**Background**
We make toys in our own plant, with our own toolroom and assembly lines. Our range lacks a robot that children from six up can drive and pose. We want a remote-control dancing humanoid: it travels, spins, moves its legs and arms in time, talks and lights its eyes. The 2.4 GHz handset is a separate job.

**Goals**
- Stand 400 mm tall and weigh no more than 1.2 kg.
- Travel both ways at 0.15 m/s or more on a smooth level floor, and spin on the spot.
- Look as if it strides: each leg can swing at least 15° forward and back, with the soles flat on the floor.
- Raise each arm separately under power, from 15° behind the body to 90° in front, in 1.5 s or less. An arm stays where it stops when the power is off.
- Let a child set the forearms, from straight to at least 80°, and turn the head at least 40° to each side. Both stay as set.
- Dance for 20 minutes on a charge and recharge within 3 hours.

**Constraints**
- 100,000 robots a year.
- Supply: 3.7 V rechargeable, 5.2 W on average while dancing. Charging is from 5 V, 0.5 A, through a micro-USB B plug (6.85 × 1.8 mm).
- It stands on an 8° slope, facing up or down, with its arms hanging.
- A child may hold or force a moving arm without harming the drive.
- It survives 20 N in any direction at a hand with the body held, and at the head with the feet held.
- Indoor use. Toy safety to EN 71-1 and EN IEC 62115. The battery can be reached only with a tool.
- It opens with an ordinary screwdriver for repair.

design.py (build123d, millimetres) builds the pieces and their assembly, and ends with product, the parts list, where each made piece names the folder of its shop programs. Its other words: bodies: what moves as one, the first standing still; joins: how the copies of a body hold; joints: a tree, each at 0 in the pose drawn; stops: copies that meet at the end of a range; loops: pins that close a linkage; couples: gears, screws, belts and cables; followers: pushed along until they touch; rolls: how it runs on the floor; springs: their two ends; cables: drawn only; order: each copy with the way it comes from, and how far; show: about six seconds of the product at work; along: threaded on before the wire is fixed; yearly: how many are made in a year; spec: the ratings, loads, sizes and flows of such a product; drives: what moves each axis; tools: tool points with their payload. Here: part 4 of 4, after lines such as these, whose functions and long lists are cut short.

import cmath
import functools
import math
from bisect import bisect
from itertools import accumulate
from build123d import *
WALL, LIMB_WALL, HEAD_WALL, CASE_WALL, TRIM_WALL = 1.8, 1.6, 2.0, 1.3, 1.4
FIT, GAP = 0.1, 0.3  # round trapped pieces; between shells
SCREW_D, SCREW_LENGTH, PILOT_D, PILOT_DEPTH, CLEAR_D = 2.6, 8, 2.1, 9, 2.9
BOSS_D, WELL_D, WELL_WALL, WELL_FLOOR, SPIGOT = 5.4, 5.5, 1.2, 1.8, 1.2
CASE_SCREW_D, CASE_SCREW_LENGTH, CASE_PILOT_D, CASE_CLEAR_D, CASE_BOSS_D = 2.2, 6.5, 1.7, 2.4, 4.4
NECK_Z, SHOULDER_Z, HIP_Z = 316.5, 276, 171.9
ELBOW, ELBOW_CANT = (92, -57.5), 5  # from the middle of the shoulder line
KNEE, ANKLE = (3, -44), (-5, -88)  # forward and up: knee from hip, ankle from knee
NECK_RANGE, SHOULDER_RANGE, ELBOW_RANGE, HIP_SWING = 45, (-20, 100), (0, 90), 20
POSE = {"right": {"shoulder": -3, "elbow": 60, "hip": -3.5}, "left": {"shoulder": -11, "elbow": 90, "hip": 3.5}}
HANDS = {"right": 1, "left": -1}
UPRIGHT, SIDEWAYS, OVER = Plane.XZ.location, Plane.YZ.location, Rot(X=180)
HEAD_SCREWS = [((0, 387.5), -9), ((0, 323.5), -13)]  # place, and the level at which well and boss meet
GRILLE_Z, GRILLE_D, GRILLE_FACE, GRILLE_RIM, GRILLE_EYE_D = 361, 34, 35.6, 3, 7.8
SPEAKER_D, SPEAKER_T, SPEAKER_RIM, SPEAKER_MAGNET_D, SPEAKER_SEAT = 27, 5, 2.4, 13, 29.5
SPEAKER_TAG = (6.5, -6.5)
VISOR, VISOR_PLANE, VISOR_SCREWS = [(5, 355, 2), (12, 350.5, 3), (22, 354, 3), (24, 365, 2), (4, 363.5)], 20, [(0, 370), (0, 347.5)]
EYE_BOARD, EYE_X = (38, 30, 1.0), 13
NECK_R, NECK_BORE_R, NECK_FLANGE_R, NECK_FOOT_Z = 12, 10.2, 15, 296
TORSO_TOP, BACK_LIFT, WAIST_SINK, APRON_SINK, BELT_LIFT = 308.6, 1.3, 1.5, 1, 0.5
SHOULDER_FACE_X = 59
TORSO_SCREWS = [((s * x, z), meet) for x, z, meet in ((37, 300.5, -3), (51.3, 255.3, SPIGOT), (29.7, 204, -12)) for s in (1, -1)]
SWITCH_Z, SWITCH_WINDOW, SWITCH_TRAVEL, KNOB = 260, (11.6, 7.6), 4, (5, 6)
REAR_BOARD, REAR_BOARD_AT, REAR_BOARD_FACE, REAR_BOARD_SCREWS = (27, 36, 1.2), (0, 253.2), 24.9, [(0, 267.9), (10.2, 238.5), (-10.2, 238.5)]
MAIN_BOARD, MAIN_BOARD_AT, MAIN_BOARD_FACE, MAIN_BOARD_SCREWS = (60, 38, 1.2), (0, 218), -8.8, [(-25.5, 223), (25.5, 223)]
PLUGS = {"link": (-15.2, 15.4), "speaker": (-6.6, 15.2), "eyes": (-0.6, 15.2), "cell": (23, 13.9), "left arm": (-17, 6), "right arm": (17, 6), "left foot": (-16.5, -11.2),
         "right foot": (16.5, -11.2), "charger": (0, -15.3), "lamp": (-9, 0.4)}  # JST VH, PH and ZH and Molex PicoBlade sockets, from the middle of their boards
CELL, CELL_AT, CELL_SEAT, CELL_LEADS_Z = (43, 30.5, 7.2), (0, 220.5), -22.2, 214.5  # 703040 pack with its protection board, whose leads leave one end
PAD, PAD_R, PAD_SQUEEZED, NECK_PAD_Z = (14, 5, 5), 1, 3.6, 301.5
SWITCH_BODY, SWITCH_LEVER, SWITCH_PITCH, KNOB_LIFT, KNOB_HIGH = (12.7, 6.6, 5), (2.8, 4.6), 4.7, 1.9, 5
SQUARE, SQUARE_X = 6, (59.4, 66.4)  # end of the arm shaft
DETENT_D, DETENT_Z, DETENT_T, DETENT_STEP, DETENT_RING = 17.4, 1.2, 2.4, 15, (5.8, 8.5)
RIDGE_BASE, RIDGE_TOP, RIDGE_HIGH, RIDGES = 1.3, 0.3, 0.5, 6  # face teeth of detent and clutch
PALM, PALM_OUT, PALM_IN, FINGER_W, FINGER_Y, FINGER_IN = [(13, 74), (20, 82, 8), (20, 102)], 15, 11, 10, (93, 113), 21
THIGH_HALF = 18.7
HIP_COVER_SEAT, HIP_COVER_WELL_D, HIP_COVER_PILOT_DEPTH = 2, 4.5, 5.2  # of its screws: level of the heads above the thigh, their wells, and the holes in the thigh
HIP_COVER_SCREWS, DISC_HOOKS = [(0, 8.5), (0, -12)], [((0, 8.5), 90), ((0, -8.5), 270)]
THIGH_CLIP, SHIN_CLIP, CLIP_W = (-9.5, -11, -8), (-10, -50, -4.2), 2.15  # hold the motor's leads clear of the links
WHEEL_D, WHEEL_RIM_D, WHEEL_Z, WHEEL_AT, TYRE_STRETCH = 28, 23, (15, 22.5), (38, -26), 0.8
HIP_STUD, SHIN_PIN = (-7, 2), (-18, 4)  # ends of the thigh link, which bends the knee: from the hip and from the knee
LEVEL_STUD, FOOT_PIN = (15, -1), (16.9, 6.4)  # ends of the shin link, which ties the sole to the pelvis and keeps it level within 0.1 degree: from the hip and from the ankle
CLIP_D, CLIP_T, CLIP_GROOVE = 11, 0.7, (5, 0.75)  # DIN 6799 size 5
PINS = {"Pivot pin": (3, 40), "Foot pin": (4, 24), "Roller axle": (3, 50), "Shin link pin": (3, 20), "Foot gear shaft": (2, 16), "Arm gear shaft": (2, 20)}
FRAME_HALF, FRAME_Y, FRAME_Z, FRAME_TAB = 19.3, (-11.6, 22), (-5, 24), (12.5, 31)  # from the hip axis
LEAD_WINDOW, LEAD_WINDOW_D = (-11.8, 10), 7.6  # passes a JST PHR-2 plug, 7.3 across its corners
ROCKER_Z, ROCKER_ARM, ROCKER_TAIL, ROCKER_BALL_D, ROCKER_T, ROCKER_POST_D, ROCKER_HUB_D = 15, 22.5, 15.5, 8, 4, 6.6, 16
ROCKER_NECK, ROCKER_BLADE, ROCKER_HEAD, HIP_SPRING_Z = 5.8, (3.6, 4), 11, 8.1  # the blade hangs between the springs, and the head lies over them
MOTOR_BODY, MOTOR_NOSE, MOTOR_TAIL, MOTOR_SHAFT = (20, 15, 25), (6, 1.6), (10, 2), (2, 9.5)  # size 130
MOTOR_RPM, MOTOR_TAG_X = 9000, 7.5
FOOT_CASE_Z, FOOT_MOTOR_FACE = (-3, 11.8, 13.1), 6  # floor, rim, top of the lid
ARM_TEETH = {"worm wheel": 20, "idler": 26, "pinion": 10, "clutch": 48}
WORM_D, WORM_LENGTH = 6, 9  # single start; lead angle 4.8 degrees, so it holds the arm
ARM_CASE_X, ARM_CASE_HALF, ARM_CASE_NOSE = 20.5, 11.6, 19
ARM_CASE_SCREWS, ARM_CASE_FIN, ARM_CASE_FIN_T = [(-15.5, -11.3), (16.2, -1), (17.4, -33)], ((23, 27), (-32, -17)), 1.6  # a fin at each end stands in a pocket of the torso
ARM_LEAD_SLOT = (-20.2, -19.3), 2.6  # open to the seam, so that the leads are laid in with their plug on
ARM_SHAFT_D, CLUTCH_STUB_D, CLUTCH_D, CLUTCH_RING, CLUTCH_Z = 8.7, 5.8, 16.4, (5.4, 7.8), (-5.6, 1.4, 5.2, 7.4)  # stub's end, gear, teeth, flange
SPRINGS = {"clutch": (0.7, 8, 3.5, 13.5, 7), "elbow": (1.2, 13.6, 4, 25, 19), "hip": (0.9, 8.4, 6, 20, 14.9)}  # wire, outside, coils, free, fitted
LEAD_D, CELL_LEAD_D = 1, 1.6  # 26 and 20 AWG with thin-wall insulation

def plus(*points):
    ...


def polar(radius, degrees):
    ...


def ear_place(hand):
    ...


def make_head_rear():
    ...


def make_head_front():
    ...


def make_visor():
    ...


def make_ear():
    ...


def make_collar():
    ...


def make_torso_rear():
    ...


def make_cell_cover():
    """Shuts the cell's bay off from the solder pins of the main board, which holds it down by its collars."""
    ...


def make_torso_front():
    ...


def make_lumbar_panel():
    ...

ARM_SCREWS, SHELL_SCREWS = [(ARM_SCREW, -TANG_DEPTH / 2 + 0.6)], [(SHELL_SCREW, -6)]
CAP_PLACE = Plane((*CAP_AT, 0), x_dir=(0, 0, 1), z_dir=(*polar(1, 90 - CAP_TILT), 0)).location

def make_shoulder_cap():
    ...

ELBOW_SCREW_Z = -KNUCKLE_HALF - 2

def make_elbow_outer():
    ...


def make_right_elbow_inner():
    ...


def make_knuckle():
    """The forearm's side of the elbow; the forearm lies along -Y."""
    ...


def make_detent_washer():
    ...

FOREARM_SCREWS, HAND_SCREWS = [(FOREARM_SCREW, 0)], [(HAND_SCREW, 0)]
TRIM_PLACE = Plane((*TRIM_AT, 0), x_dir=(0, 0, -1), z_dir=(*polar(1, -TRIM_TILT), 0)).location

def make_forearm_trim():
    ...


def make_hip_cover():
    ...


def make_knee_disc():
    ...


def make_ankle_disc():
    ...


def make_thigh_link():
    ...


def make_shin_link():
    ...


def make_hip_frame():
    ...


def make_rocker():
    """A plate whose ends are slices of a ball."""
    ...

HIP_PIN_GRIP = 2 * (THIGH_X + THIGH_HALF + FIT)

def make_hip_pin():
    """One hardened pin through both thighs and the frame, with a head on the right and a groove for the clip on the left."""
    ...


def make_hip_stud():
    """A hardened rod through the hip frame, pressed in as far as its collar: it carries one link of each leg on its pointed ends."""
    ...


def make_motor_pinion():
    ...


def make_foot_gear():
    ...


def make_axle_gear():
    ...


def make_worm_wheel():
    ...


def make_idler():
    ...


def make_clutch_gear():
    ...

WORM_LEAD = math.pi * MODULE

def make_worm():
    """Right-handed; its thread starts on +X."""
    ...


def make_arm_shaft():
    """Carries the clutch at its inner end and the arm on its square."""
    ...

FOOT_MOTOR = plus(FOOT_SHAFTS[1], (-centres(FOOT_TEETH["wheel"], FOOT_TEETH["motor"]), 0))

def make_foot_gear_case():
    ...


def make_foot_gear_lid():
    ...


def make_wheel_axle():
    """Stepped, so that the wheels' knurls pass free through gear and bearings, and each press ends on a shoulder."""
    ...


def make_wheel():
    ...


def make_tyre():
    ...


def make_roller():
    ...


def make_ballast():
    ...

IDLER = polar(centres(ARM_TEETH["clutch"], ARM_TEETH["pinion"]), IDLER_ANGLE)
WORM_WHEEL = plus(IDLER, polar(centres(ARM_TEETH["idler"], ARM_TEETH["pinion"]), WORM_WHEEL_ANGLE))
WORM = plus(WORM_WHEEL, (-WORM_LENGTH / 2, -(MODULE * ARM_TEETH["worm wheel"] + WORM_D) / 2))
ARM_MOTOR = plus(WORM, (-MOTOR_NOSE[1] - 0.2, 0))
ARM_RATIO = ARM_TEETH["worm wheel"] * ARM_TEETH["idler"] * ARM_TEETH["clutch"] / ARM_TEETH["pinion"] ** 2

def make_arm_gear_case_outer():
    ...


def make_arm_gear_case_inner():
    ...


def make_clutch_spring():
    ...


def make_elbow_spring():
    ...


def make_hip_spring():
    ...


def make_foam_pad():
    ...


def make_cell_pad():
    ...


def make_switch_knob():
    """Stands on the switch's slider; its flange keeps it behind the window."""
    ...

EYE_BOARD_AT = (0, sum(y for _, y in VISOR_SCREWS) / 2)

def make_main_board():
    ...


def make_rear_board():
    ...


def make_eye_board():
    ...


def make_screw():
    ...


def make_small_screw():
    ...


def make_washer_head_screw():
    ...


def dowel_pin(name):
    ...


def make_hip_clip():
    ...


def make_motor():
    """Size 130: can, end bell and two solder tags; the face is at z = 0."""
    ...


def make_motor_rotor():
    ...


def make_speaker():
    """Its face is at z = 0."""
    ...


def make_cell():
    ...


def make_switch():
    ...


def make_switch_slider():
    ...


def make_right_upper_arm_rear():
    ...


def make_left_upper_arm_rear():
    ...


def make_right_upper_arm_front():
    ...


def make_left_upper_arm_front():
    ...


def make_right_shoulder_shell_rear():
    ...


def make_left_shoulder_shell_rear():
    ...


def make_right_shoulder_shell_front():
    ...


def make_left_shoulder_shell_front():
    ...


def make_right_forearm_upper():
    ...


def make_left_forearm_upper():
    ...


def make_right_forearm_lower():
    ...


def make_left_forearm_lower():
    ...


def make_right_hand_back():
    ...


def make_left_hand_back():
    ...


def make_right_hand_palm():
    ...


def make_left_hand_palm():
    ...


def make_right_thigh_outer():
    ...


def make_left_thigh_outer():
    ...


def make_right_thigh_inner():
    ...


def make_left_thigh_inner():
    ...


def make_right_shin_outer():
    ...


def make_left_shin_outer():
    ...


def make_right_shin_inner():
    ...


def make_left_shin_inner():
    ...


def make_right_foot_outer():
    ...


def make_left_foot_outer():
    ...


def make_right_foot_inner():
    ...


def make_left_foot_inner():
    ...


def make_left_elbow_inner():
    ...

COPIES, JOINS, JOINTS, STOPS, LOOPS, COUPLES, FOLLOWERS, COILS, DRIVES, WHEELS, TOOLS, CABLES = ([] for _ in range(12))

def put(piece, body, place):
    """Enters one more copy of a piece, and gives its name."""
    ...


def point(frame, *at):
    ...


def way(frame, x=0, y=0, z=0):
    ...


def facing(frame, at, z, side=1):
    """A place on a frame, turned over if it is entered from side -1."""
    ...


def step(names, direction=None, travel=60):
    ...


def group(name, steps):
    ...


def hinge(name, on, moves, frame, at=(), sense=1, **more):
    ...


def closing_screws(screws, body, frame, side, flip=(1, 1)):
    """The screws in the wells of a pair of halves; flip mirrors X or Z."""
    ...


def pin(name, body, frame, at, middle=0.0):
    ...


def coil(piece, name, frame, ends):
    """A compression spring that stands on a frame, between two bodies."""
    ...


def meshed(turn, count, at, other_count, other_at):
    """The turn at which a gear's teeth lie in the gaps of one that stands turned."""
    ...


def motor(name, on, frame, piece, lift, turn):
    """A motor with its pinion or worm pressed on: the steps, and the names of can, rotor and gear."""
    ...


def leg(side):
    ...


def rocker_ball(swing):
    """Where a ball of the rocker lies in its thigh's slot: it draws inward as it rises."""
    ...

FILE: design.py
def pelvis():
    base = Pos(0, 0, HIP_Z)
    turn = math.degrees(math.asin(-ROCKER_Z * math.tan(math.radians(POSE["right"]["hip"])) / ROCKER_ARM))
    pivot = base * Pos(Z=ROCKER_Z) * Rot(Z=turn)
    frame, rocker = put("Hip frame", "torso", base), put("Rocker", "rocker", pivot)
    hinge("rocker", "torso", "rocker", pivot)
    # Each spring presses on its stops with 12 N, and the blade moves only the one that it meets. Less the pull of the weight, that leaves 0.65 N at a foot in the middle and 0.45 N at full stride,
    # well under the 1.2 N at which the robot would swivel on its tyres instead of striding
    springs = [coil("Hip spring", "hip", base * Pos(s * (FRAME_HALF - LIMB_WALL - GAP), ROCKER_TAIL, HIP_SPRING_Z) * Rot(Y=-90 * s), ("torso", "rocker")) for s in (1, -1)]
    studs = [put("Hip stud", "torso", base * SIDEWAYS * Pos(*at)) for at in (HIP_STUD, LEVEL_STUD)]
    JOINS.extend([stud, frame, "press"] for stud in studs)
    steps = [step(frame), step(studs, [1, 0, 0], 70), step(springs, [0, 0, 1], 25), step(rocker, [0, 0, 1], 25),
             step(put("Washer head screw", "torso", pivot * Pos(Z=ROCKER_T / 2 + 0.2)), [0, 0, 1], 20)]
    covers = []
    for side, hand in HANDS.items():
        built, outward = leg(side), [hand, 0, 0]
        T, halves = LEGS[side]["frames"]["thigh"], LEGS[side]["halves"]
        cover = put("Hip cover", f"{side} thigh", T * Pos(Z=hand * THIGH_HALF) * Rot(Y=90 - 90 * hand))
        cover_screws = [put("Small screw", f"{side} thigh", facing(T, at, hand * (THIGH_HALF + HIP_COVER_SEAT), hand)) for at in HIP_COVER_SCREWS]
        STOPS.extend({"joint": f"{side} hip", "at": s * HIP_SWING - POSE[side]["hip"], "between": [halves["thigh", "inner"], studs[1]]} for s in (1, -1))
        (out0, up0), (out1, up1) = rocker_ball(POSE[side]["hip"]), rocker_ball(HIP_SWING)
        LOOPS.append({"between": [f"{side} thigh", "rocker"], "type": "slot", "at": point(pivot, hand * ROCKER_ARM), "axis": [1, 0, 0], "along": way(T, y=up1 - up0, z=hand * (out1 - out0))})
        steps += [built, step(f"@{side} leg", outward, 35)]
        covers += [step(cover, outward, 20), step(cover_screws, outward, 15)]
    head_seat = base * SIDEWAYS * Pos(Z=HIP_PIN_GRIP / 2)
    hip_pin, clip = put("Hip pin", "torso", head_seat), put("Hip clip", "torso", head_seat * Pos(Z=-HIP_PIN_GRIP - (CLIP_GROOVE[1] + CLIP_T) / 2))
    JOINS.append([clip, hip_pin, "snap"])
    return group("pelvis", [*steps, step(hip_pin, [1, 0, 0], 125), step(clip, [0, -1, 0], 15), *covers])


def arm_drive(side, box):
    hand, arm, inward = HANDS[side], f"{side} upper arm", way(box, z=-1)
    turn = hand * POSE[side]["shoulder"]
    hub = box * Rot(Z=turn)
    outer, inner = put("Arm gear case outer", "torso", box), put("Arm gear case inner", "torso", box)
    shaft, clutch = put("Arm shaft", arm, hub), put("Clutch gear", arm, hub)
    slipping = [step(shaft), step(clutch, inward, 15), step(coil("Clutch spring", "clutch", hub * Pos(Z=CLUTCH_Z[0]), (arm, arm)), inward, 15),
                step(put("Washer head screw", arm, facing(hub, (0, 0), CLUTCH_Z[0], -1)), inward, 15)]
    idler_turn = meshed(turn, ARM_TEETH["clutch"], (0, 0), ARM_TEETH["pinion"], IDLER)
    wheel_turn = meshed(idler_turn, ARM_TEETH["idler"], IDLER, ARM_TEETH["pinion"], WORM_WHEEL)
    names = [f"{side} arm {part}" for part in ("idler", "worm wheel", "rotor")]
    idler, wheel = put("Idler", names[0], box * Pos(*IDLER) * Rot(Z=idler_turn)), put("Worm wheel", names[1], box * Pos(*WORM_WHEEL) * Rot(Z=wheel_turn))
    hinge(names[0], "torso", names[0], box, IDLER)
    hinge(names[1], "torso", names[1], box, WORM_WHEEL)
    gap = (wheel_turn + 90) * ARM_TEETH["worm wheel"] / 360 + 0.5  # of the wheel, in pitches from the worm's middle
    seat = box * Plane((*ARM_MOTOR, 0), x_dir=(0, 0, 1), z_dir=(1, 0, 0)).location
    fitted, can, rotor, worm = motor(names[2], "torso", seat, "Worm", WORM[0] - ARM_MOTOR[0], -90 - 360 * (WORM_LENGTH / 2 / WORM_LEAD + gap) % 360)
    COUPLES.extend([{"follows": names[0], "drive": f"{side} shoulder", "ratio": -hand * ARM_TEETH["clutch"] / ARM_TEETH["pinion"], "between": [idler, clutch]},
                    {"follows": names[1], "drive": names[0], "ratio": -ARM_TEETH["idler"] / ARM_TEETH["pinion"], "between": [wheel, idler]},
                    {"follows": names[2], "drive": names[1], "ratio": -ARM_TEETH["worm wheel"], "between": [worm, wheel]}])
    DRIVES.append({"joint": f"{side} shoulder", "by": [can, rotor], "rated": 0.1, "peak": 0.12, "speed": round(6 * MOTOR_RPM / ARM_RATIO)})  # peak: the clutch; speed: without load
    steps = [step(outer), group(f"{side} clutch", slipping), step(f"@{side} clutch", inward), step([pin("Arm gear shaft", "torso", box, at) for at in (IDLER, WORM_WHEEL)], inward, 25),
             fitted, step(f"@{names[2]}", inward, 25), step(wheel, inward, 25), step(idler, inward, 25), step(inner, inward, 25),
             step([put("Small screw", "torso", facing(box, at, -ARM_CASE_HALF, -1)) for at in ARM_CASE_SCREWS], inward, 15),
             step(put("Washer head screw", arm, hub * Pos(Z=SQUARE_X[1] - ARM_CASE_X)), way(box, z=1), 15)]
    return steps


def lower_arm(side, joint):
    """Elbow, forearm and hand, on the frame of the elbow."""
    hand, title, bend, arm, forearm = HANDS[side], side.title(), POSE[side]["elbow"], f"{side} upper arm", f"{side} forearm"
    bent, inward = joint * Rot(Z=hand * bend), way(joint, z=-1)
    along = bent * Plane((0, 0, 0), x_dir=(0, 0, hand), z_dir=(hand, 0, 0)).location
    wrist = along * Plane((0, 0, 0), x_dir=(0, 0, -1), z_dir=(1, 0, 0)).location
    outer, inner, knuckle = put("Elbow outer", arm, joint), put(f"{title} elbow inner", arm, joint), put("Knuckle", forearm, bent)
    washer = put("Detent washer", f"{side} detent", joint * Pos(Z=DETENT_Z))
    spring_seat = facing(joint, (0, 0), DETENT_Z + DETENT_T + SPRINGS["elbow"][4], -1)
    hinge(f"{side} elbow", arm, forearm, joint, sense=hand, range=[a - bend for a in ELBOW_RANGE], holds_by=[washer, knuckle])
    JOINTS.append({"name": f"{side} detent", "type": "slide", "on": arm, "moves": f"{side} detent", "at": point(joint, 0, 0, DETENT_Z + 1), "axis": way(joint, z=1), "range": [0, RIDGE_HIGH + 0.1]})
    FOLLOWERS.append({"joint": f"{side} detent", "between": [washer, knuckle], "toward": -1})
    STOPS.extend({"joint": f"{side} elbow", "at": a - bend, "between": [knuckle, inner]} for a in ELBOW_RANGE)
    TOOLS.append({"on": f"{title} hand palm-1", "at": point(along, 0, sum(FINGER_Y) / 2), "payload_kg": 0})  # a closed fist, which carries nothing
    elbow = [step(outer), *(step(part, inward, 45) for part in (coil("Elbow spring", "elbow", spring_seat, (arm, f"{side} detent")), washer, knuckle, inner)),
             step(put("Screw", arm, facing(joint, (0, 0), ELBOW_SCREW_Z - WELL_FLOOR, -1)), inward, 30)]
    fist = [step(put(f"{title} hand back", forearm, wrist)), step(put(f"{title} hand palm", forearm, wrist), way(wrist, z=-hand), 30), closing_screws(HAND_SCREWS, forearm, wrist, -1, (1, hand))]
    below, trim = way(along, z=-1), put("Forearm trim", forearm, along * Rot(Y=90 - 90 * hand) * TRIM_PLACE)
    return group(f"{side} lower arm", [step(put(f"{title} forearm upper", forearm, along)), group(f"{side} elbow", elbow), step(f"@{side} elbow", below, 90), group(f"{side} hand", fist),
                                       step(f"@{side} hand", below), step(trim, below, 30), step(put(f"{title} forearm lower", forearm, along), below, 30),
                                       closing_screws(FOREARM_SCREWS, forearm, along, -1, (hand, 1))])


def arm(side):
    hand, title, body, raised_by = HANDS[side], side.title(), f"{side} upper arm", POSE[side]["shoulder"]
    A = Pos(0, 0, SHOULDER_Z) * Rot(X=raised_by) * UPRIGHT
    outward, behind, ahead = A * Rot(Y=90 - 90 * hand), way(A, z=1), way(A, z=-1)
    box = Pos(hand * ARM_CASE_X, 0, SHOULDER_Z) * Rot(Z=90 - 90 * hand) * SIDEWAYS
    hinge(f"{side} shoulder", "torso", body, Pos(hand * SHOULDER_FACE_X, 0, SHOULDER_Z) * SIDEWAYS, range=[a - raised_by for a in SHOULDER_RANGE])
    STOPS.extend({"joint": f"{side} shoulder", "at": a - raised_by, "between": [f"{title} upper arm front-1", "Torso rear-1"]} for a in SHOULDER_RANGE)
    steps, ARM_BOXES[side] = arm_drive(side, box), box
    joint = outward * Plane((*ELBOW, 0), x_dir=(0, 0, -1), z_dir=(*polar(1, ELBOW_CANT), 0)).location
    steps += [step(put(f"{title} upper arm front", body, A), ahead, 35), lower_arm(side, joint), step(f"@{side} lower arm", behind, 150),
              step(put(f"{title} upper arm rear", body, A), behind, 40), closing_screws(ARM_SCREWS, body, A, 1, (hand, 1)),
              step(put(f"{title} shoulder shell front", body, A), ahead, 35), step(put("Shoulder cap", body, outward * CAP_PLACE), behind, 45),
              step(put(f"{title} shoulder shell rear", body, A), behind, 45), closing_screws(SHELL_SCREWS, body, A, 1, (hand, 1))]
    return group(f"{side} arm", steps)


def head():
    behind, ahead = [0, -1, 0], [0, 1, 0]
    front, rear = put("Head front", "head", UPRIGHT), put("Head rear", "head", UPRIGHT)
    eyes = UPRIGHT * Pos(*EYE_BOARD_AT, EYE_BOARD[2] - VISOR_PLANE) * Rot(Y=180)
    speaker = put("Speaker", "head", UPRIGHT * Pos(0, GRILLE_Z, SPEAKER_SEAT))
    voice = [step(rear), step(speaker, ahead)]
    JOINS.append([speaker, rear, "glue"])
    return group("head", [step(front), step(put("Visor", "head", UPRIGHT), behind), step(put("Eye board", "head", eyes), behind),
                          step([put("Screw", "head", UPRIGHT * Pos(*at, EYE_BOARD[2] - VISOR_PLANE)) for at in VISOR_SCREWS], behind),
                          step([put("Ear", "head", UPRIGHT * ear_place(hand)) for hand in (1, -1)], behind), group("back of the head", voice), step("@back of the head", behind),
                          closing_screws(HEAD_SCREWS, "head", UPRIGHT, 1), step(put("Collar", "torso", Pos(Z=TORSO_TOP)), [0, 0, -1], 30)])


def back():
    rear, ahead = put("Torso rear", "torso", UPRIGHT), [0, 1, 0]
    under = REAR_BOARD_FACE - REAR_BOARD[2]
    panel, circuit = put("Lumbar panel", "torso", UPRIGHT), put("Rear board", "torso", UPRIGHT * Pos(*REAR_BOARD_AT, under))
    lever = UPRIGHT * Pos(-SWITCH_TRAVEL / 2, SWITCH_Z, REAR_BOARD_FACE + SWITCH_BODY[2])
    switch, slider = put("Switch", "torso", UPRIGHT * Pos(0, SWITCH_Z, REAR_BOARD_FACE)), put("Switch slider", "switch", lever)
    knob = put("Switch knob", "switch", lever * Pos(Z=KNOB_LIFT))
    JOINS.extend([[panel, rear, "snap"], [switch, circuit, "solder"], [knob, slider, "press"]])
    JOINTS.append({"name": "switch", "type": "slide", "on": "torso", "moves": "switch", "at": point(lever), "axis": [1, 0, 0], "range": [0, SWITCH_TRAVEL], "holds_by": [slider, switch]})
    STOPS.extend({"joint": "switch", "at": at, "between": [slider, switch]} for at in (0, SWITCH_TRAVEL))
    return group("back", [step(rear), step(panel, [0, -1, 0], 25), group("rear board", [step(circuit), step([switch, slider], [0, -1, 0], 10), step(knob, [0, -1, 0], 10)]),
                          step("@rear board", ahead), step([put("Small screw", "torso", facing(UPRIGHT, at, under, -1)) for at in REAR_BOARD_SCREWS], ahead)])


def robot():
    behind = [0, -1, 0]
    front, cell = put("Torso front", "torso", UPRIGHT), put("Cell", "torso", UPRIGHT * Pos(*CELL_AT, CELL_SEAT))
    pads = [put("Foam pad", "torso", UPRIGHT * Pos(0, NECK_PAD_Z, -NECK_R - PAD_SQUEEZED)), put("Cell pad", "torso", UPRIGHT * Pos(*CELL_AT, CELL_SEAT + CELL[2]))]
    JOINS.extend([[pads[0], front, "glue"], [pads[1], cell, "glue"]])
    hinge("neck", "torso", "head", Pos(Z=TORSO_TOP - 1), range=[-NECK_RANGE, NECK_RANGE], holds_by=[pads[0], "Head front-1"])
    STOPS.extend({"joint": "neck", "at": s * NECK_RANGE, "between": ["Head rear-1", "Torso rear-1"]} for s in (1, -1))
    steps = [step(front), step(pads[0], behind), pelvis(), step("@pelvis", behind, 130),
             step([put("Screw", "torso", UPRIGHT * Pos(s * FRAME_TAB[0], HIP_Z + FRAME_TAB[1] - 3.5, LIMB_WALL - FRAME_Y[1])) for s in (1, -1)], behind),
             step(cell, behind), step(pads[1], behind), step(put("Cell cover", "torso", UPRIGHT), behind),
             step(put("Main board", "torso", UPRIGHT * Pos(*MAIN_BOARD_AT, MAIN_BOARD_FACE)), behind),
             step([put("Screw", "torso", UPRIGHT * Pos(*at, MAIN_BOARD_FACE + MAIN_BOARD[2])) for at in MAIN_BOARD_SCREWS], behind)]
    for side in HANDS:
        steps += [arm(side), step(f"@{side} arm", behind, 170)]
    return [*steps, head(), step("@head", behind, 90), back(), step("@back", behind), closing_screws(TORSO_SCREWS, "torso", UPRIGHT, 1)]


LEGS, ARM_BOXES = {}, {}
ORDER = robot()


# ================================================================ Leads. A route lists bodies, each with its frame and its (place, heading) in turn

WORLD, UP, DOWN, FORWARD, BACKWARD = Pos(), (0, 0, 1), (0, 0, -1), (0, 1, 0), (0, -1, 0)
VH_PITCH, PH_PITCH, ZH_PITCH, PICOBLADE_PITCH, TWIN = 3.96, 2, 1.5, 1.25, 0.56
MAIN_TOP, REAR_UNDER = -MAIN_BOARD_FACE - MAIN_BOARD[2], REAR_BOARD[2] - REAR_BOARD_FACE


def lead(pole, *route, d=LEAD_D):
    through = [[body, point(frame, *at), way(frame, *heading)] for body, frame, stations in route for at, heading in stations]
    return {"d": d, "finish": {-1: "#c0281e plastic", 1: "black plastic", 3: "white plastic", 5: "#e0b020 plastic"}[pole], "through": through}


def from_main_board(name, pole, pitch=PH_PITCH, high=7):
    """Straight out of a socket, by half pitches from its middle."""
    x, z = plus(MAIN_BOARD_AT, PLUGS[name], (pole * pitch / 2, 0))
    return [((x, MAIN_TOP - rise, z), BACKWARD) for rise in (0.5, high)]


def link_lead(pole):
    """Charge, ground, thermistor and switch. The loop is 60 mm longer than its span, so that the back lies beside the robot while it is plugged in."""
    off = pole - 2
    x, z = plus(REAR_BOARD_AT, PLUGS["charger"], (off * PH_PITCH / 2, 0))
    loop = [((-9.5 + off * TWIN, -5.5, 224), DOWN), ((-6 + off * TWIN, -4, 209), DOWN), ((-3 + off * TWIN, -9, 203), BACKWARD), ((off * TWIN, -14, 209), UP), ((off * TWIN, -11.5, 231), UP)]
    return lead(pole, ("torso", WORLD, [*from_main_board("link", off), *loop, *(((x, REAR_UNDER + rise, z), BACKWARD) for rise in (7, 0.5))]))


def cell_lead(pole):
    """Plus, minus and, as pole 3, the thermistor: from the main board's socket, round its right edge, to the end of the pack."""
    off, y = (pole - 1) / 2, -CELL_SEAT - CELL[2] / 2
    z = CELL_LEADS_Z + off * (CELL_LEAD_D + 0.3)
    route = [((26 + 2.6 * off, -12.5 + off, 223.5 + off), (0.35, 0, -1)), ((31.4, -1, z), FORWARD), ((31.4, 10.5, z), FORWARD), ((CELL[0] / 2 + 2, y, z), (-1, 0, 0)), ((CELL[0] / 2, y, z), (-1, 0, 0))]
    return lead(pole, ("torso", WORLD, [*from_main_board("cell", 2 * off, VH_PITCH, 12), *route]), d=LEAD_D if pole == 3 else CELL_LEAD_D)


def head_lead(name, pole):
    """Up between the gearboxes and through the neck, where it twists."""
    (s, pitch), off = ((1, PICOBLADE_PITCH) if name == "eyes" else (-1, ZH_PITCH)), pole * TWIN
    channel = [((-1.9 + 1.4 * s + off, -5, 240), UP), ((1.8 * s + off, -2.5, 286), UP)]
    if name == "eyes":
        x, z = -PLUGS["lamp"][0] + pole * pitch / 2, EYE_BOARD_AT[1] + PLUGS["lamp"][1]
        end = [((x, VISOR_PLANE - EYE_BOARD[2] - rise, z), FORWARD) for rise in (7, 0.5)]
    else:
        end = [((pole * SPEAKER_TAG[0], SPEAKER_RIM + 1.4 - SPEAKER_SEAT, GRILLE_Z + SPEAKER_TAG[1]), BACKWARD)]
    return lead(pole, ("torso", WORLD, [*from_main_board(name, pole, pitch), *channel]), ("head", WORLD, [((6.4 * s + off, 0, 321), UP), *end]))


def arm_lead(side, pole):
    """From the socket under the gearbox, through the slot in its inner half, to a tag of the motor."""
    hand, (x, y), (_, axis) = HANDS[side], ARM_LEAD_SLOT[0], ARM_MOTOR
    far, wall = pole * hand > 0, -ARM_CASE_HALF
    outside = [((hand * 12, -5.5 - 1.4 * far, 228 + 1.4 * far), (-hand, 0, 1)), ((hand * (7 - 1.1 * far), -7.5 - 1.4 * far, 238.4), UP),
               ((hand * (4.6 - 1.2 * far), -hand * 18.3, 250 + 2 * far), (0, -hand * 0.6, 1))]
    if far:
        inside = [((x, y + TWIN, wall), UP), ((x, y + TWIN, 0), UP), ((x + 0.4, axis + 0.4, MOTOR_TAG_X), BACKWARD)]
    else:
        inside = [((x, y - TWIN, wall), UP), ((x + 0.4, axis + 0.4, -MOTOR_TAG_X), BACKWARD)]
    return lead(pole, ("torso", WORLD, [*from_main_board(f"{side} arm", pole), *outside]), ("torso", ARM_BOXES[side], inside))


def leg_lead(side, pole):
    """Over the hip frame's open corner, through the thigh's window, past the inner side of the thigh link, behind the pins of knee and ankle, and round the motor's pocket to a tag."""
    hand, frames, off = HANDS[side], LEGS[side]["frames"], pole * TWIN
    pelvis_way = [((hand * 14.5 + off, -9, 201), (0, -0.6, -1)), ((hand * 12.8, -12.5 + off * hand, HIP_Z + 19), DOWN)]
    clipped = lambda clip: ((clip[0] + off, clip[1], hand * clip[2]), BACKWARD)
    thigh_way = [((LEAD_WINDOW[0] + off, LEAD_WINDOW[1], hand * (0.8 - THIGH_HALF)), (0, 0, hand)), ((-13.5 + off, 1, -hand * 11), BACKWARD), clipped(THIGH_CLIP),
                 ((-5.5 + off, -26, -hand * 5.6), (0.2, -1, 0)), ((-2.4 + off, KNEE[1], -hand * 4.6), BACKWARD)]
    shin_way = [((-2 + off, -17, -hand * 5), (0.1, -1, 0)), ((-1.8 + off, -29, -hand * 5), BACKWARD), clipped(SHIN_CLIP),
                ((ANKLE[0] - 3.6, ANKLE[1] + 2, hand * 4.8 + off), BACKWARD), ((ANKLE[0] - 1, ANKLE[1] - 7, hand * 5.3 + off), (0.5, -1, -0.2))]
    tag = (*plus(WHEEL_AT, FOOT_MOTOR, (0.8, pole * MOTOR_TAG_X)), FOOT_MOTOR_FACE - MOTOR_BODY[2] - 2.2)
    foot_way = [((6 + off, -11.1, -7.5 + off), (0.7, 0, -1)), ((13.4 + off, -13.3 + off, -15), (0.3, -0.6, -1)), ((8.5, *tag[1:]), (-1, 0, 0)), (tag, (-1, 0, 0))]
    return lead(pole, ("torso", WORLD, [*from_main_board(f"{side} foot", pole), *pelvis_way]),
                *((f"{side} {part}", frames[part], stations) for part, stations in (("thigh", thigh_way), ("shin", shin_way), ("foot", foot_way))))


for pole in (-1, 1):
    CABLES += [head_lead("eyes", pole), head_lead("speaker", pole), *(make(side, pole) for make in (arm_lead, leg_lead) for side in HANDS)]
CABLES += [*(cell_lead(pole) for pole in (-1, 1, 3)), *(link_lead(pole) for pole in (-1, 1, 3, 5))]


def copies(piece, shape):
    return [place * shape for name, _, _, place in COPIES if name == piece]


if __name__ == "__main__":
    assembly = Compound(children=[
        *copies("Head rear", make_head_rear()),  # Head rear
        *copies("Head front", make_head_front()),  # Head front
        *copies("Visor", make_visor()),  # Visor
        *copies("Ear", make_ear()),  # Ear
        *copies("Collar", make_collar()),  # Collar
        *copies("Torso rear", make_torso_rear()),  # Torso rear
        *copies("Torso front", make_torso_front()),  # Torso front
        *copies("Lumbar panel", make_lumbar_panel()),  # Lumbar panel
        *copies("Switch knob", make_switch_knob()),  # Switch knob
        *copies("Right upper arm rear", make_right_upper_arm_rear()),  # Right upper arm rear
        *copies("Left upper arm rear", make_left_upper_arm_rear()),  # Left upper arm rear
        *copies("Right upper arm front", make_right_upper_arm_front()),  # Right upper arm front
        *copies("Left upper arm front", make_left_upper_arm_front()),  # Left upper arm front
        *copies("Right shoulder shell rear", make_right_shoulder_shell_rear()),  # Right shoulder shell rear
        *copies("Left shoulder shell rear", make_left_shoulder_shell_rear()),  # Left shoulder shell rear
        *copies("Right shoulder shell front", make_right_shoulder_shell_front()),  # Right shoulder shell front
        *copies("Left shoulder shell front", make_left_shoulder_shell_front()),  # Left shoulder shell front
        *copies("Right elbow inner", make_right_elbow_inner()),  # Right elbow inner
        *copies("Left elbow inner", make_left_elbow_inner()),  # Left elbow inner
        *copies("Right forearm upper", make_right_forearm_upper()),  # Right forearm upper
        *copies("Left forearm upper", make_left_forearm_upper()),  # Left forearm upper
        *copies("Right forearm lower", make_right_forearm_lower()),  # Right forearm lower
        *copies("Left forearm lower", make_left_forearm_lower()),  # Left forearm lower
        *copies("Right hand back", make_right_hand_back()),  # Right hand back
        *copies("Left hand back", make_left_hand_back()),  # Left hand back
        *copies("Right hand palm", make_right_hand_palm()),  # Right hand palm
        *copies("Left hand palm", make_left_hand_palm()),  # Left hand palm
        *copies("Right thigh outer", make_right_thigh_outer()),  # Right thigh outer
        *copies("Left thigh outer", make_left_thigh_outer()),  # Left thigh outer
        *copies("Right thigh inner", make_right_thigh_inner()),  # Right thigh inner
        *copies("Left thigh inner", make_left_thigh_inner()),  # Left thigh inner
        *copies("Right shin outer", make_right_shin_outer()),  # Right shin outer
        *copies("Left shin outer", make_left_shin_outer()),  # Left shin outer
        *copies("Right shin inner", make_right_shin_inner()),  # Right shin inner
        *copies("Left shin inner", make_left_shin_inner()),  # Left shin inner
        *copies("Right foot outer", make_right_foot_outer()),  # Right foot outer
        *copies("Left foot outer", make_left_foot_outer()),  # Left foot outer
        *copies("Right foot inner", make_right_foot_inner()),  # Right foot inner
        *copies("Left foot inner", make_left_foot_inner()),  # Left foot inner
        *copies("Shoulder cap", make_shoulder_cap()),  # Shoulder cap
        *copies("Elbow outer", make_elbow_outer()),  # Elbow outer
        *copies("Knuckle", make_knuckle()),  # Knuckle
        *copies("Detent washer", make_detent_washer()),  # Detent washer
        *copies("Forearm trim", make_forearm_trim()),  # Forearm trim
        *copies("Hip cover", make_hip_cover()),  # Hip cover
        *copies("Knee disc", make_knee_disc()),  # Knee disc
        *copies("Ankle disc", make_ankle_disc()),  # Ankle disc
        *copies("Hip frame", make_hip_frame()),  # Hip frame
        *copies("Rocker", make_rocker()),  # Rocker
        *copies("Thigh link", make_thigh_link()),  # Thigh link
        *copies("Shin link", make_shin_link()),  # Shin link
        *copies("Foot gear case", make_foot_gear_case()),  # Foot gear case
        *copies("Foot gear lid", make_foot_gear_lid()),  # Foot gear lid
        *copies("Motor pinion", make_motor_pinion()),  # Motor pinion
        *copies("Foot gear", make_foot_gear()),  # Foot gear
        *copies("Axle gear", make_axle_gear()),  # Axle gear
        *copies("Wheel", make_wheel()),  # Wheel
        *copies("Tyre", make_tyre()),  # Tyre
        *copies("Roller", make_roller()),  # Roller
        *copies("Arm gear case outer", make_arm_gear_case_outer()),  # Arm gear case outer
        *copies("Arm gear case inner", make_arm_gear_case_inner()),  # Arm gear case inner
        *copies("Worm", make_worm()),  # Worm
        *copies("Worm wheel", make_worm_wheel()),  # Worm wheel
        *copies("Idler", make_idler()),  # Idler
        *copies("Clutch gear", make_clutch_gear()),  # Clutch gear
        *copies("Arm shaft", make_arm_shaft()),  # Arm shaft
        *copies("Hip pin", make_hip_pin()),  # Hip pin
        *copies("Hip stud", make_hip_stud()),  # Hip stud
        *copies("Wheel axle", make_wheel_axle()),  # Wheel axle
        *copies("Ballast", make_ballast()),  # Ballast
        *copies("Clutch spring", make_clutch_spring()),  # Clutch spring
        *copies("Elbow spring", make_elbow_spring()),  # Elbow spring
        *copies("Hip spring", make_hip_spring()),  # Hip spring
        *copies("Foam pad", make_foam_pad()),  # Foam pad
        *copies("Cell pad", make_cell_pad()),  # Cell pad
        *copies("Cell cover", make_cell_cover()),  # Cell cover
        *copies("Main board", make_main_board()),  # Main board
        *copies("Rear board", make_rear_board()),  # Rear board
        *copies("Eye board", make_eye_board()),  # Eye board
        *copies("Screw", make_screw()),  # Screw
        *copies("Small screw", make_small_screw()),  # Small screw
        *copies("Washer head screw", make_washer_head_screw()),  # Washer head screw
        *copies("Motor", make_motor()),  # Motor
        *copies("Motor rotor", make_motor_rotor()),  # Motor rotor
        *copies("Speaker", make_speaker()),  # Speaker
        *copies("Cell", make_cell()),  # Cell
        *copies("Switch", make_switch()),  # Switch
        *copies("Switch slider", make_switch_slider()),  # Switch slider
        *copies("Pivot pin", dowel_pin("Pivot pin")),  # Pivot pin
        *copies("Roller axle", dowel_pin("Roller axle")),  # Roller axle
        *copies("Shin link pin", dowel_pin("Shin link pin")),  # Shin link pin
        *copies("Foot pin", dowel_pin("Foot pin")),  # Foot pin
        *copies("Hip clip", make_hip_clip()),  # Hip clip
        *copies("Foot gear shaft", dowel_pin("Foot gear shaft")),  # Foot gear shaft
        *copies("Arm gear shaft", dowel_pin("Arm gear shaft")),  # Arm gear shaft
    ])

WHITE, GREY, DARK, TURQUOISE, SMOKED, NATURAL = (f"{colour} plastic" for colour in ("#eceef1", "#3b3f46", "#2a2c31", "#1fbccb", "#23221d", "#f0ead8"))
MADE = [
    ("ABS", WHITE, ["Head rear", "Head front", "Torso rear", "Torso front", "Switch knob", "Right shoulder shell rear", "Left shoulder shell rear",
        "Right shoulder shell front", "Left shoulder shell front", "Right forearm upper", "Left forearm upper", "Right forearm lower",
        "Left forearm lower", "Right thigh outer", "Left thigh outer", "Right thigh inner", "Left thigh inner", "Right shin outer", "Left shin outer",
        "Right shin inner", "Left shin inner", "Right foot outer", "Left foot outer", "Right foot inner", "Left foot inner"]),
    ("PC", SMOKED, ["Visor", "Ear"]),
    ("PC", GREY, ["Knuckle"]),
    ("ABS", GREY, ["Collar", "Right elbow inner", "Left elbow inner", "Elbow outer", "Knee disc", "Ankle disc", "Hip frame", "Thigh link", "Wheel"]),
    ("ABS", DARK, ["Lumbar panel", "Right upper arm rear", "Left upper arm rear", "Right upper arm front", "Left upper arm front", "Right hand back",
        "Left hand back", "Right hand palm", "Left hand palm", "Foot gear case", "Foot gear lid", "Arm gear case outer", "Arm gear case inner", "Cell cover"]),
    ("ABS", TURQUOISE, ["Shoulder cap", "Forearm trim", "Hip cover"]),
    ("acetal (POM)", NATURAL, ["Detent washer", "Rocker", "Foot gear", "Roller", "Worm wheel", "Clutch gear"]),
    ("PA6", NATURAL, ["Motor pinion", "Axle gear", "Worm", "Idler", "Arm shaft"]),
    ("TPE", "black rubber", ["Tyre"]),
    ("bolt steel 23MnB4", "zinc steel", ["Hip pin", "Hip stud"]),
    ("cold-heading steel C10C", "zinc steel", ["Wheel axle"]),
    ("mild steel S235", "zinc steel", ["Ballast", "Shin link"]),
    ("spring steel", "steel", ["Clutch spring", "Elbow spring", "Hip spring"]),
    ("foam", "black foam", ["Foam pad", "Cell pad"]),
    ("FR4", "green plastic", ["Main board", "Rear board", "Eye board"]),
]
MOTOR = "size-130 brushed DC motor 3.7 V 9000 rpm 1.2 W with knurled shaft and 100 nF suppressor"
SWITCH = "slide switch SS-12 1P2T 3 A with detent"

BOUGHT = {
    "Screw": {"bought": f"TAPPING {SCREW_D}x{SCREW_LENGTH}"},
    "Small screw": {"bought": f"TAPPING {CASE_SCREW_D}x{CASE_SCREW_LENGTH}"},
    "Washer head screw": {"bought": f"washer-head tapping screw PWA {SCREW_D}x{CASE_SCREW_LENGTH}", "finish": "zinc steel", "material": "steel", "grams": 0.6,
                          "threads": [{"male": True, "d": SCREW_D, "pitch": -1.17, "from": [0, 0, 0], "to": [0, 0, -CASE_SCREW_LENGTH]}]},
    "Hip clip": {"bought": f"DIN6799 {CLIP_GROOVE[0]}"},
    "Motor": {"bought": MOTOR, "finish": "zinc steel", "material": "steel", "grams": 15},
    "Motor rotor": {"bought": MOTOR, "finish": "steel", "material": "steel", "grams": 0.8},
    "Speaker": {"bought": "speaker 27 mm 8 ohm 1 W", "finish": "blackened steel", "grams": 6},
    "Cell": {"bought": "high-rate lithium-polymer pack 703040 3.7 V 600 mAh 15 C with 7 A protection circuit and 10 k NTC thermistor, three leads and JST VH plug",
             "finish": "aluminium", "grams": 17},
    "Switch": {"bought": SWITCH, "finish": "blackened steel", "grams": 1},
    "Switch slider": {"bought": SWITCH, "finish": "black plastic", "grams": 0.1},
    **{name: {"bought": f"ISO2338 {d}x{length}"} for name, (d, length) in PINS.items()},
}
BODIES = {"torso": []}
for _, copy, body, _ in COPIES:
    BODIES.setdefault(body, []).append(copy)

product = {
    "name": "Remote-control dancing robot",
    "yearly": 100000,
    "pieces": {**{name: {"folder": name.lower().replace(" ", "_"), "material": material, "finish": finish} for material, finish, names in MADE for name in names}, **BOUGHT},
    "bodies": BODIES,
    "joins": JOINS,
    "joints": JOINTS,
    "stops": STOPS,
    "loops": LOOPS,
    "couples": COUPLES,
    "followers": FOLLOWERS,
    "springs": COILS,
    "drives": DRIVES,
    "tools": TOOLS,
    "rolls": {"along": [0, 1, 0], "wheels": WHEELS},
    # Rails: 5 V 0.5 A from the micro-USB socket to the charger (280 mA, between 0 and 45 C). 3.7 V from the 15 C pack (9 A): 1.4 A dancing, and 5.2 A for the moment
    # in which all four motors start at 1.2 A each with the speaker on, through 20 AWG leads and a JST VH plug (7 A), a resettable fuse (holds 2 A, passes the start)
    # and the transistor Q2 (35 A), all on the main board; the rail stays above 2.9 V. The slide switch carries only Q2's gate current, and so cuts all drives.
    # 3.0 V 60 mA from the regulator for controller, radio and sound memory, which all run down to 2.3 V. The other leads are 26 AWG (2.2 A) with JST PH plugs, but for the two to the head:
    #   cell and thermistor     cell lead to the main board J1
    #   charger and switch      link lead from the main board J8 to the rear board BT1 (280 mA)
    #   left, right arm motor   H-bridges U6, U7 (1.3 A, 2 A peak; the motor runs on 0.3 A and slips its clutch at 0.9 A); arm leads from J4, J6
    #   left, right foot motor  the second H-bridges of U6, U7, each through a resettable fuse that holds 0.35 A and opens on a stalled motor; leg leads from J5, J7
    #   speaker                 amplifier U4; head lead from J2 (JST ZH)
    #   eye LEDs                transistor Q1; head lead from J3 to the eye board (Molex PicoBlade at both ends, so that it can't be swapped with the speaker's)
    # Switch, charge light and socket stand on the rear board. There are no brakes or encoders: moves are timed. A shunt under each bridge chip tells the controller
    # when a wheel is held, and when an arm has met its lower stop, which is its zero.
    # Leads are soldered to motors and speaker, and end in keyed plugs at the boards; the plugs aren't drawn
    "cables": CABLES,
    "order": ORDER,
    "show": [
        {"light": True, "move": {"switch": SWITCH_TRAVEL}, "seconds": 0.3},
        {"move": {"roll": 60, "right hip": 20, "left shoulder": 70, "right shoulder": -15, "neck": 25}, "seconds": 1},
        {"move": {"roll": 130, "right hip": -14, "left shoulder": 0, "right shoulder": 60, "neck": -25}, "seconds": 1.2},
        {"move": {"roll": 190, "right hip": 20, "left shoulder": 105, "right shoulder": 100, "left elbow": -60, "right elbow": -45, "neck": 40}, "seconds": 1.4},
        {"move": {"roll": 110, "right hip": -14, "left shoulder": 30, "right shoulder": 20, "left elbow": -15, "right elbow": 30, "neck": -40}, "seconds": 1.2},
        {"move": {"roll": 0, "right hip": 0, "left shoulder": 0, "right shoulder": 0, "left elbow": 0, "right elbow": 0, "neck": 0}, "seconds": 1},
    ],
    "spec": {"grams": 900, "size": [None, None, 400], "volts": 3.7, "watts": 5.2},
}
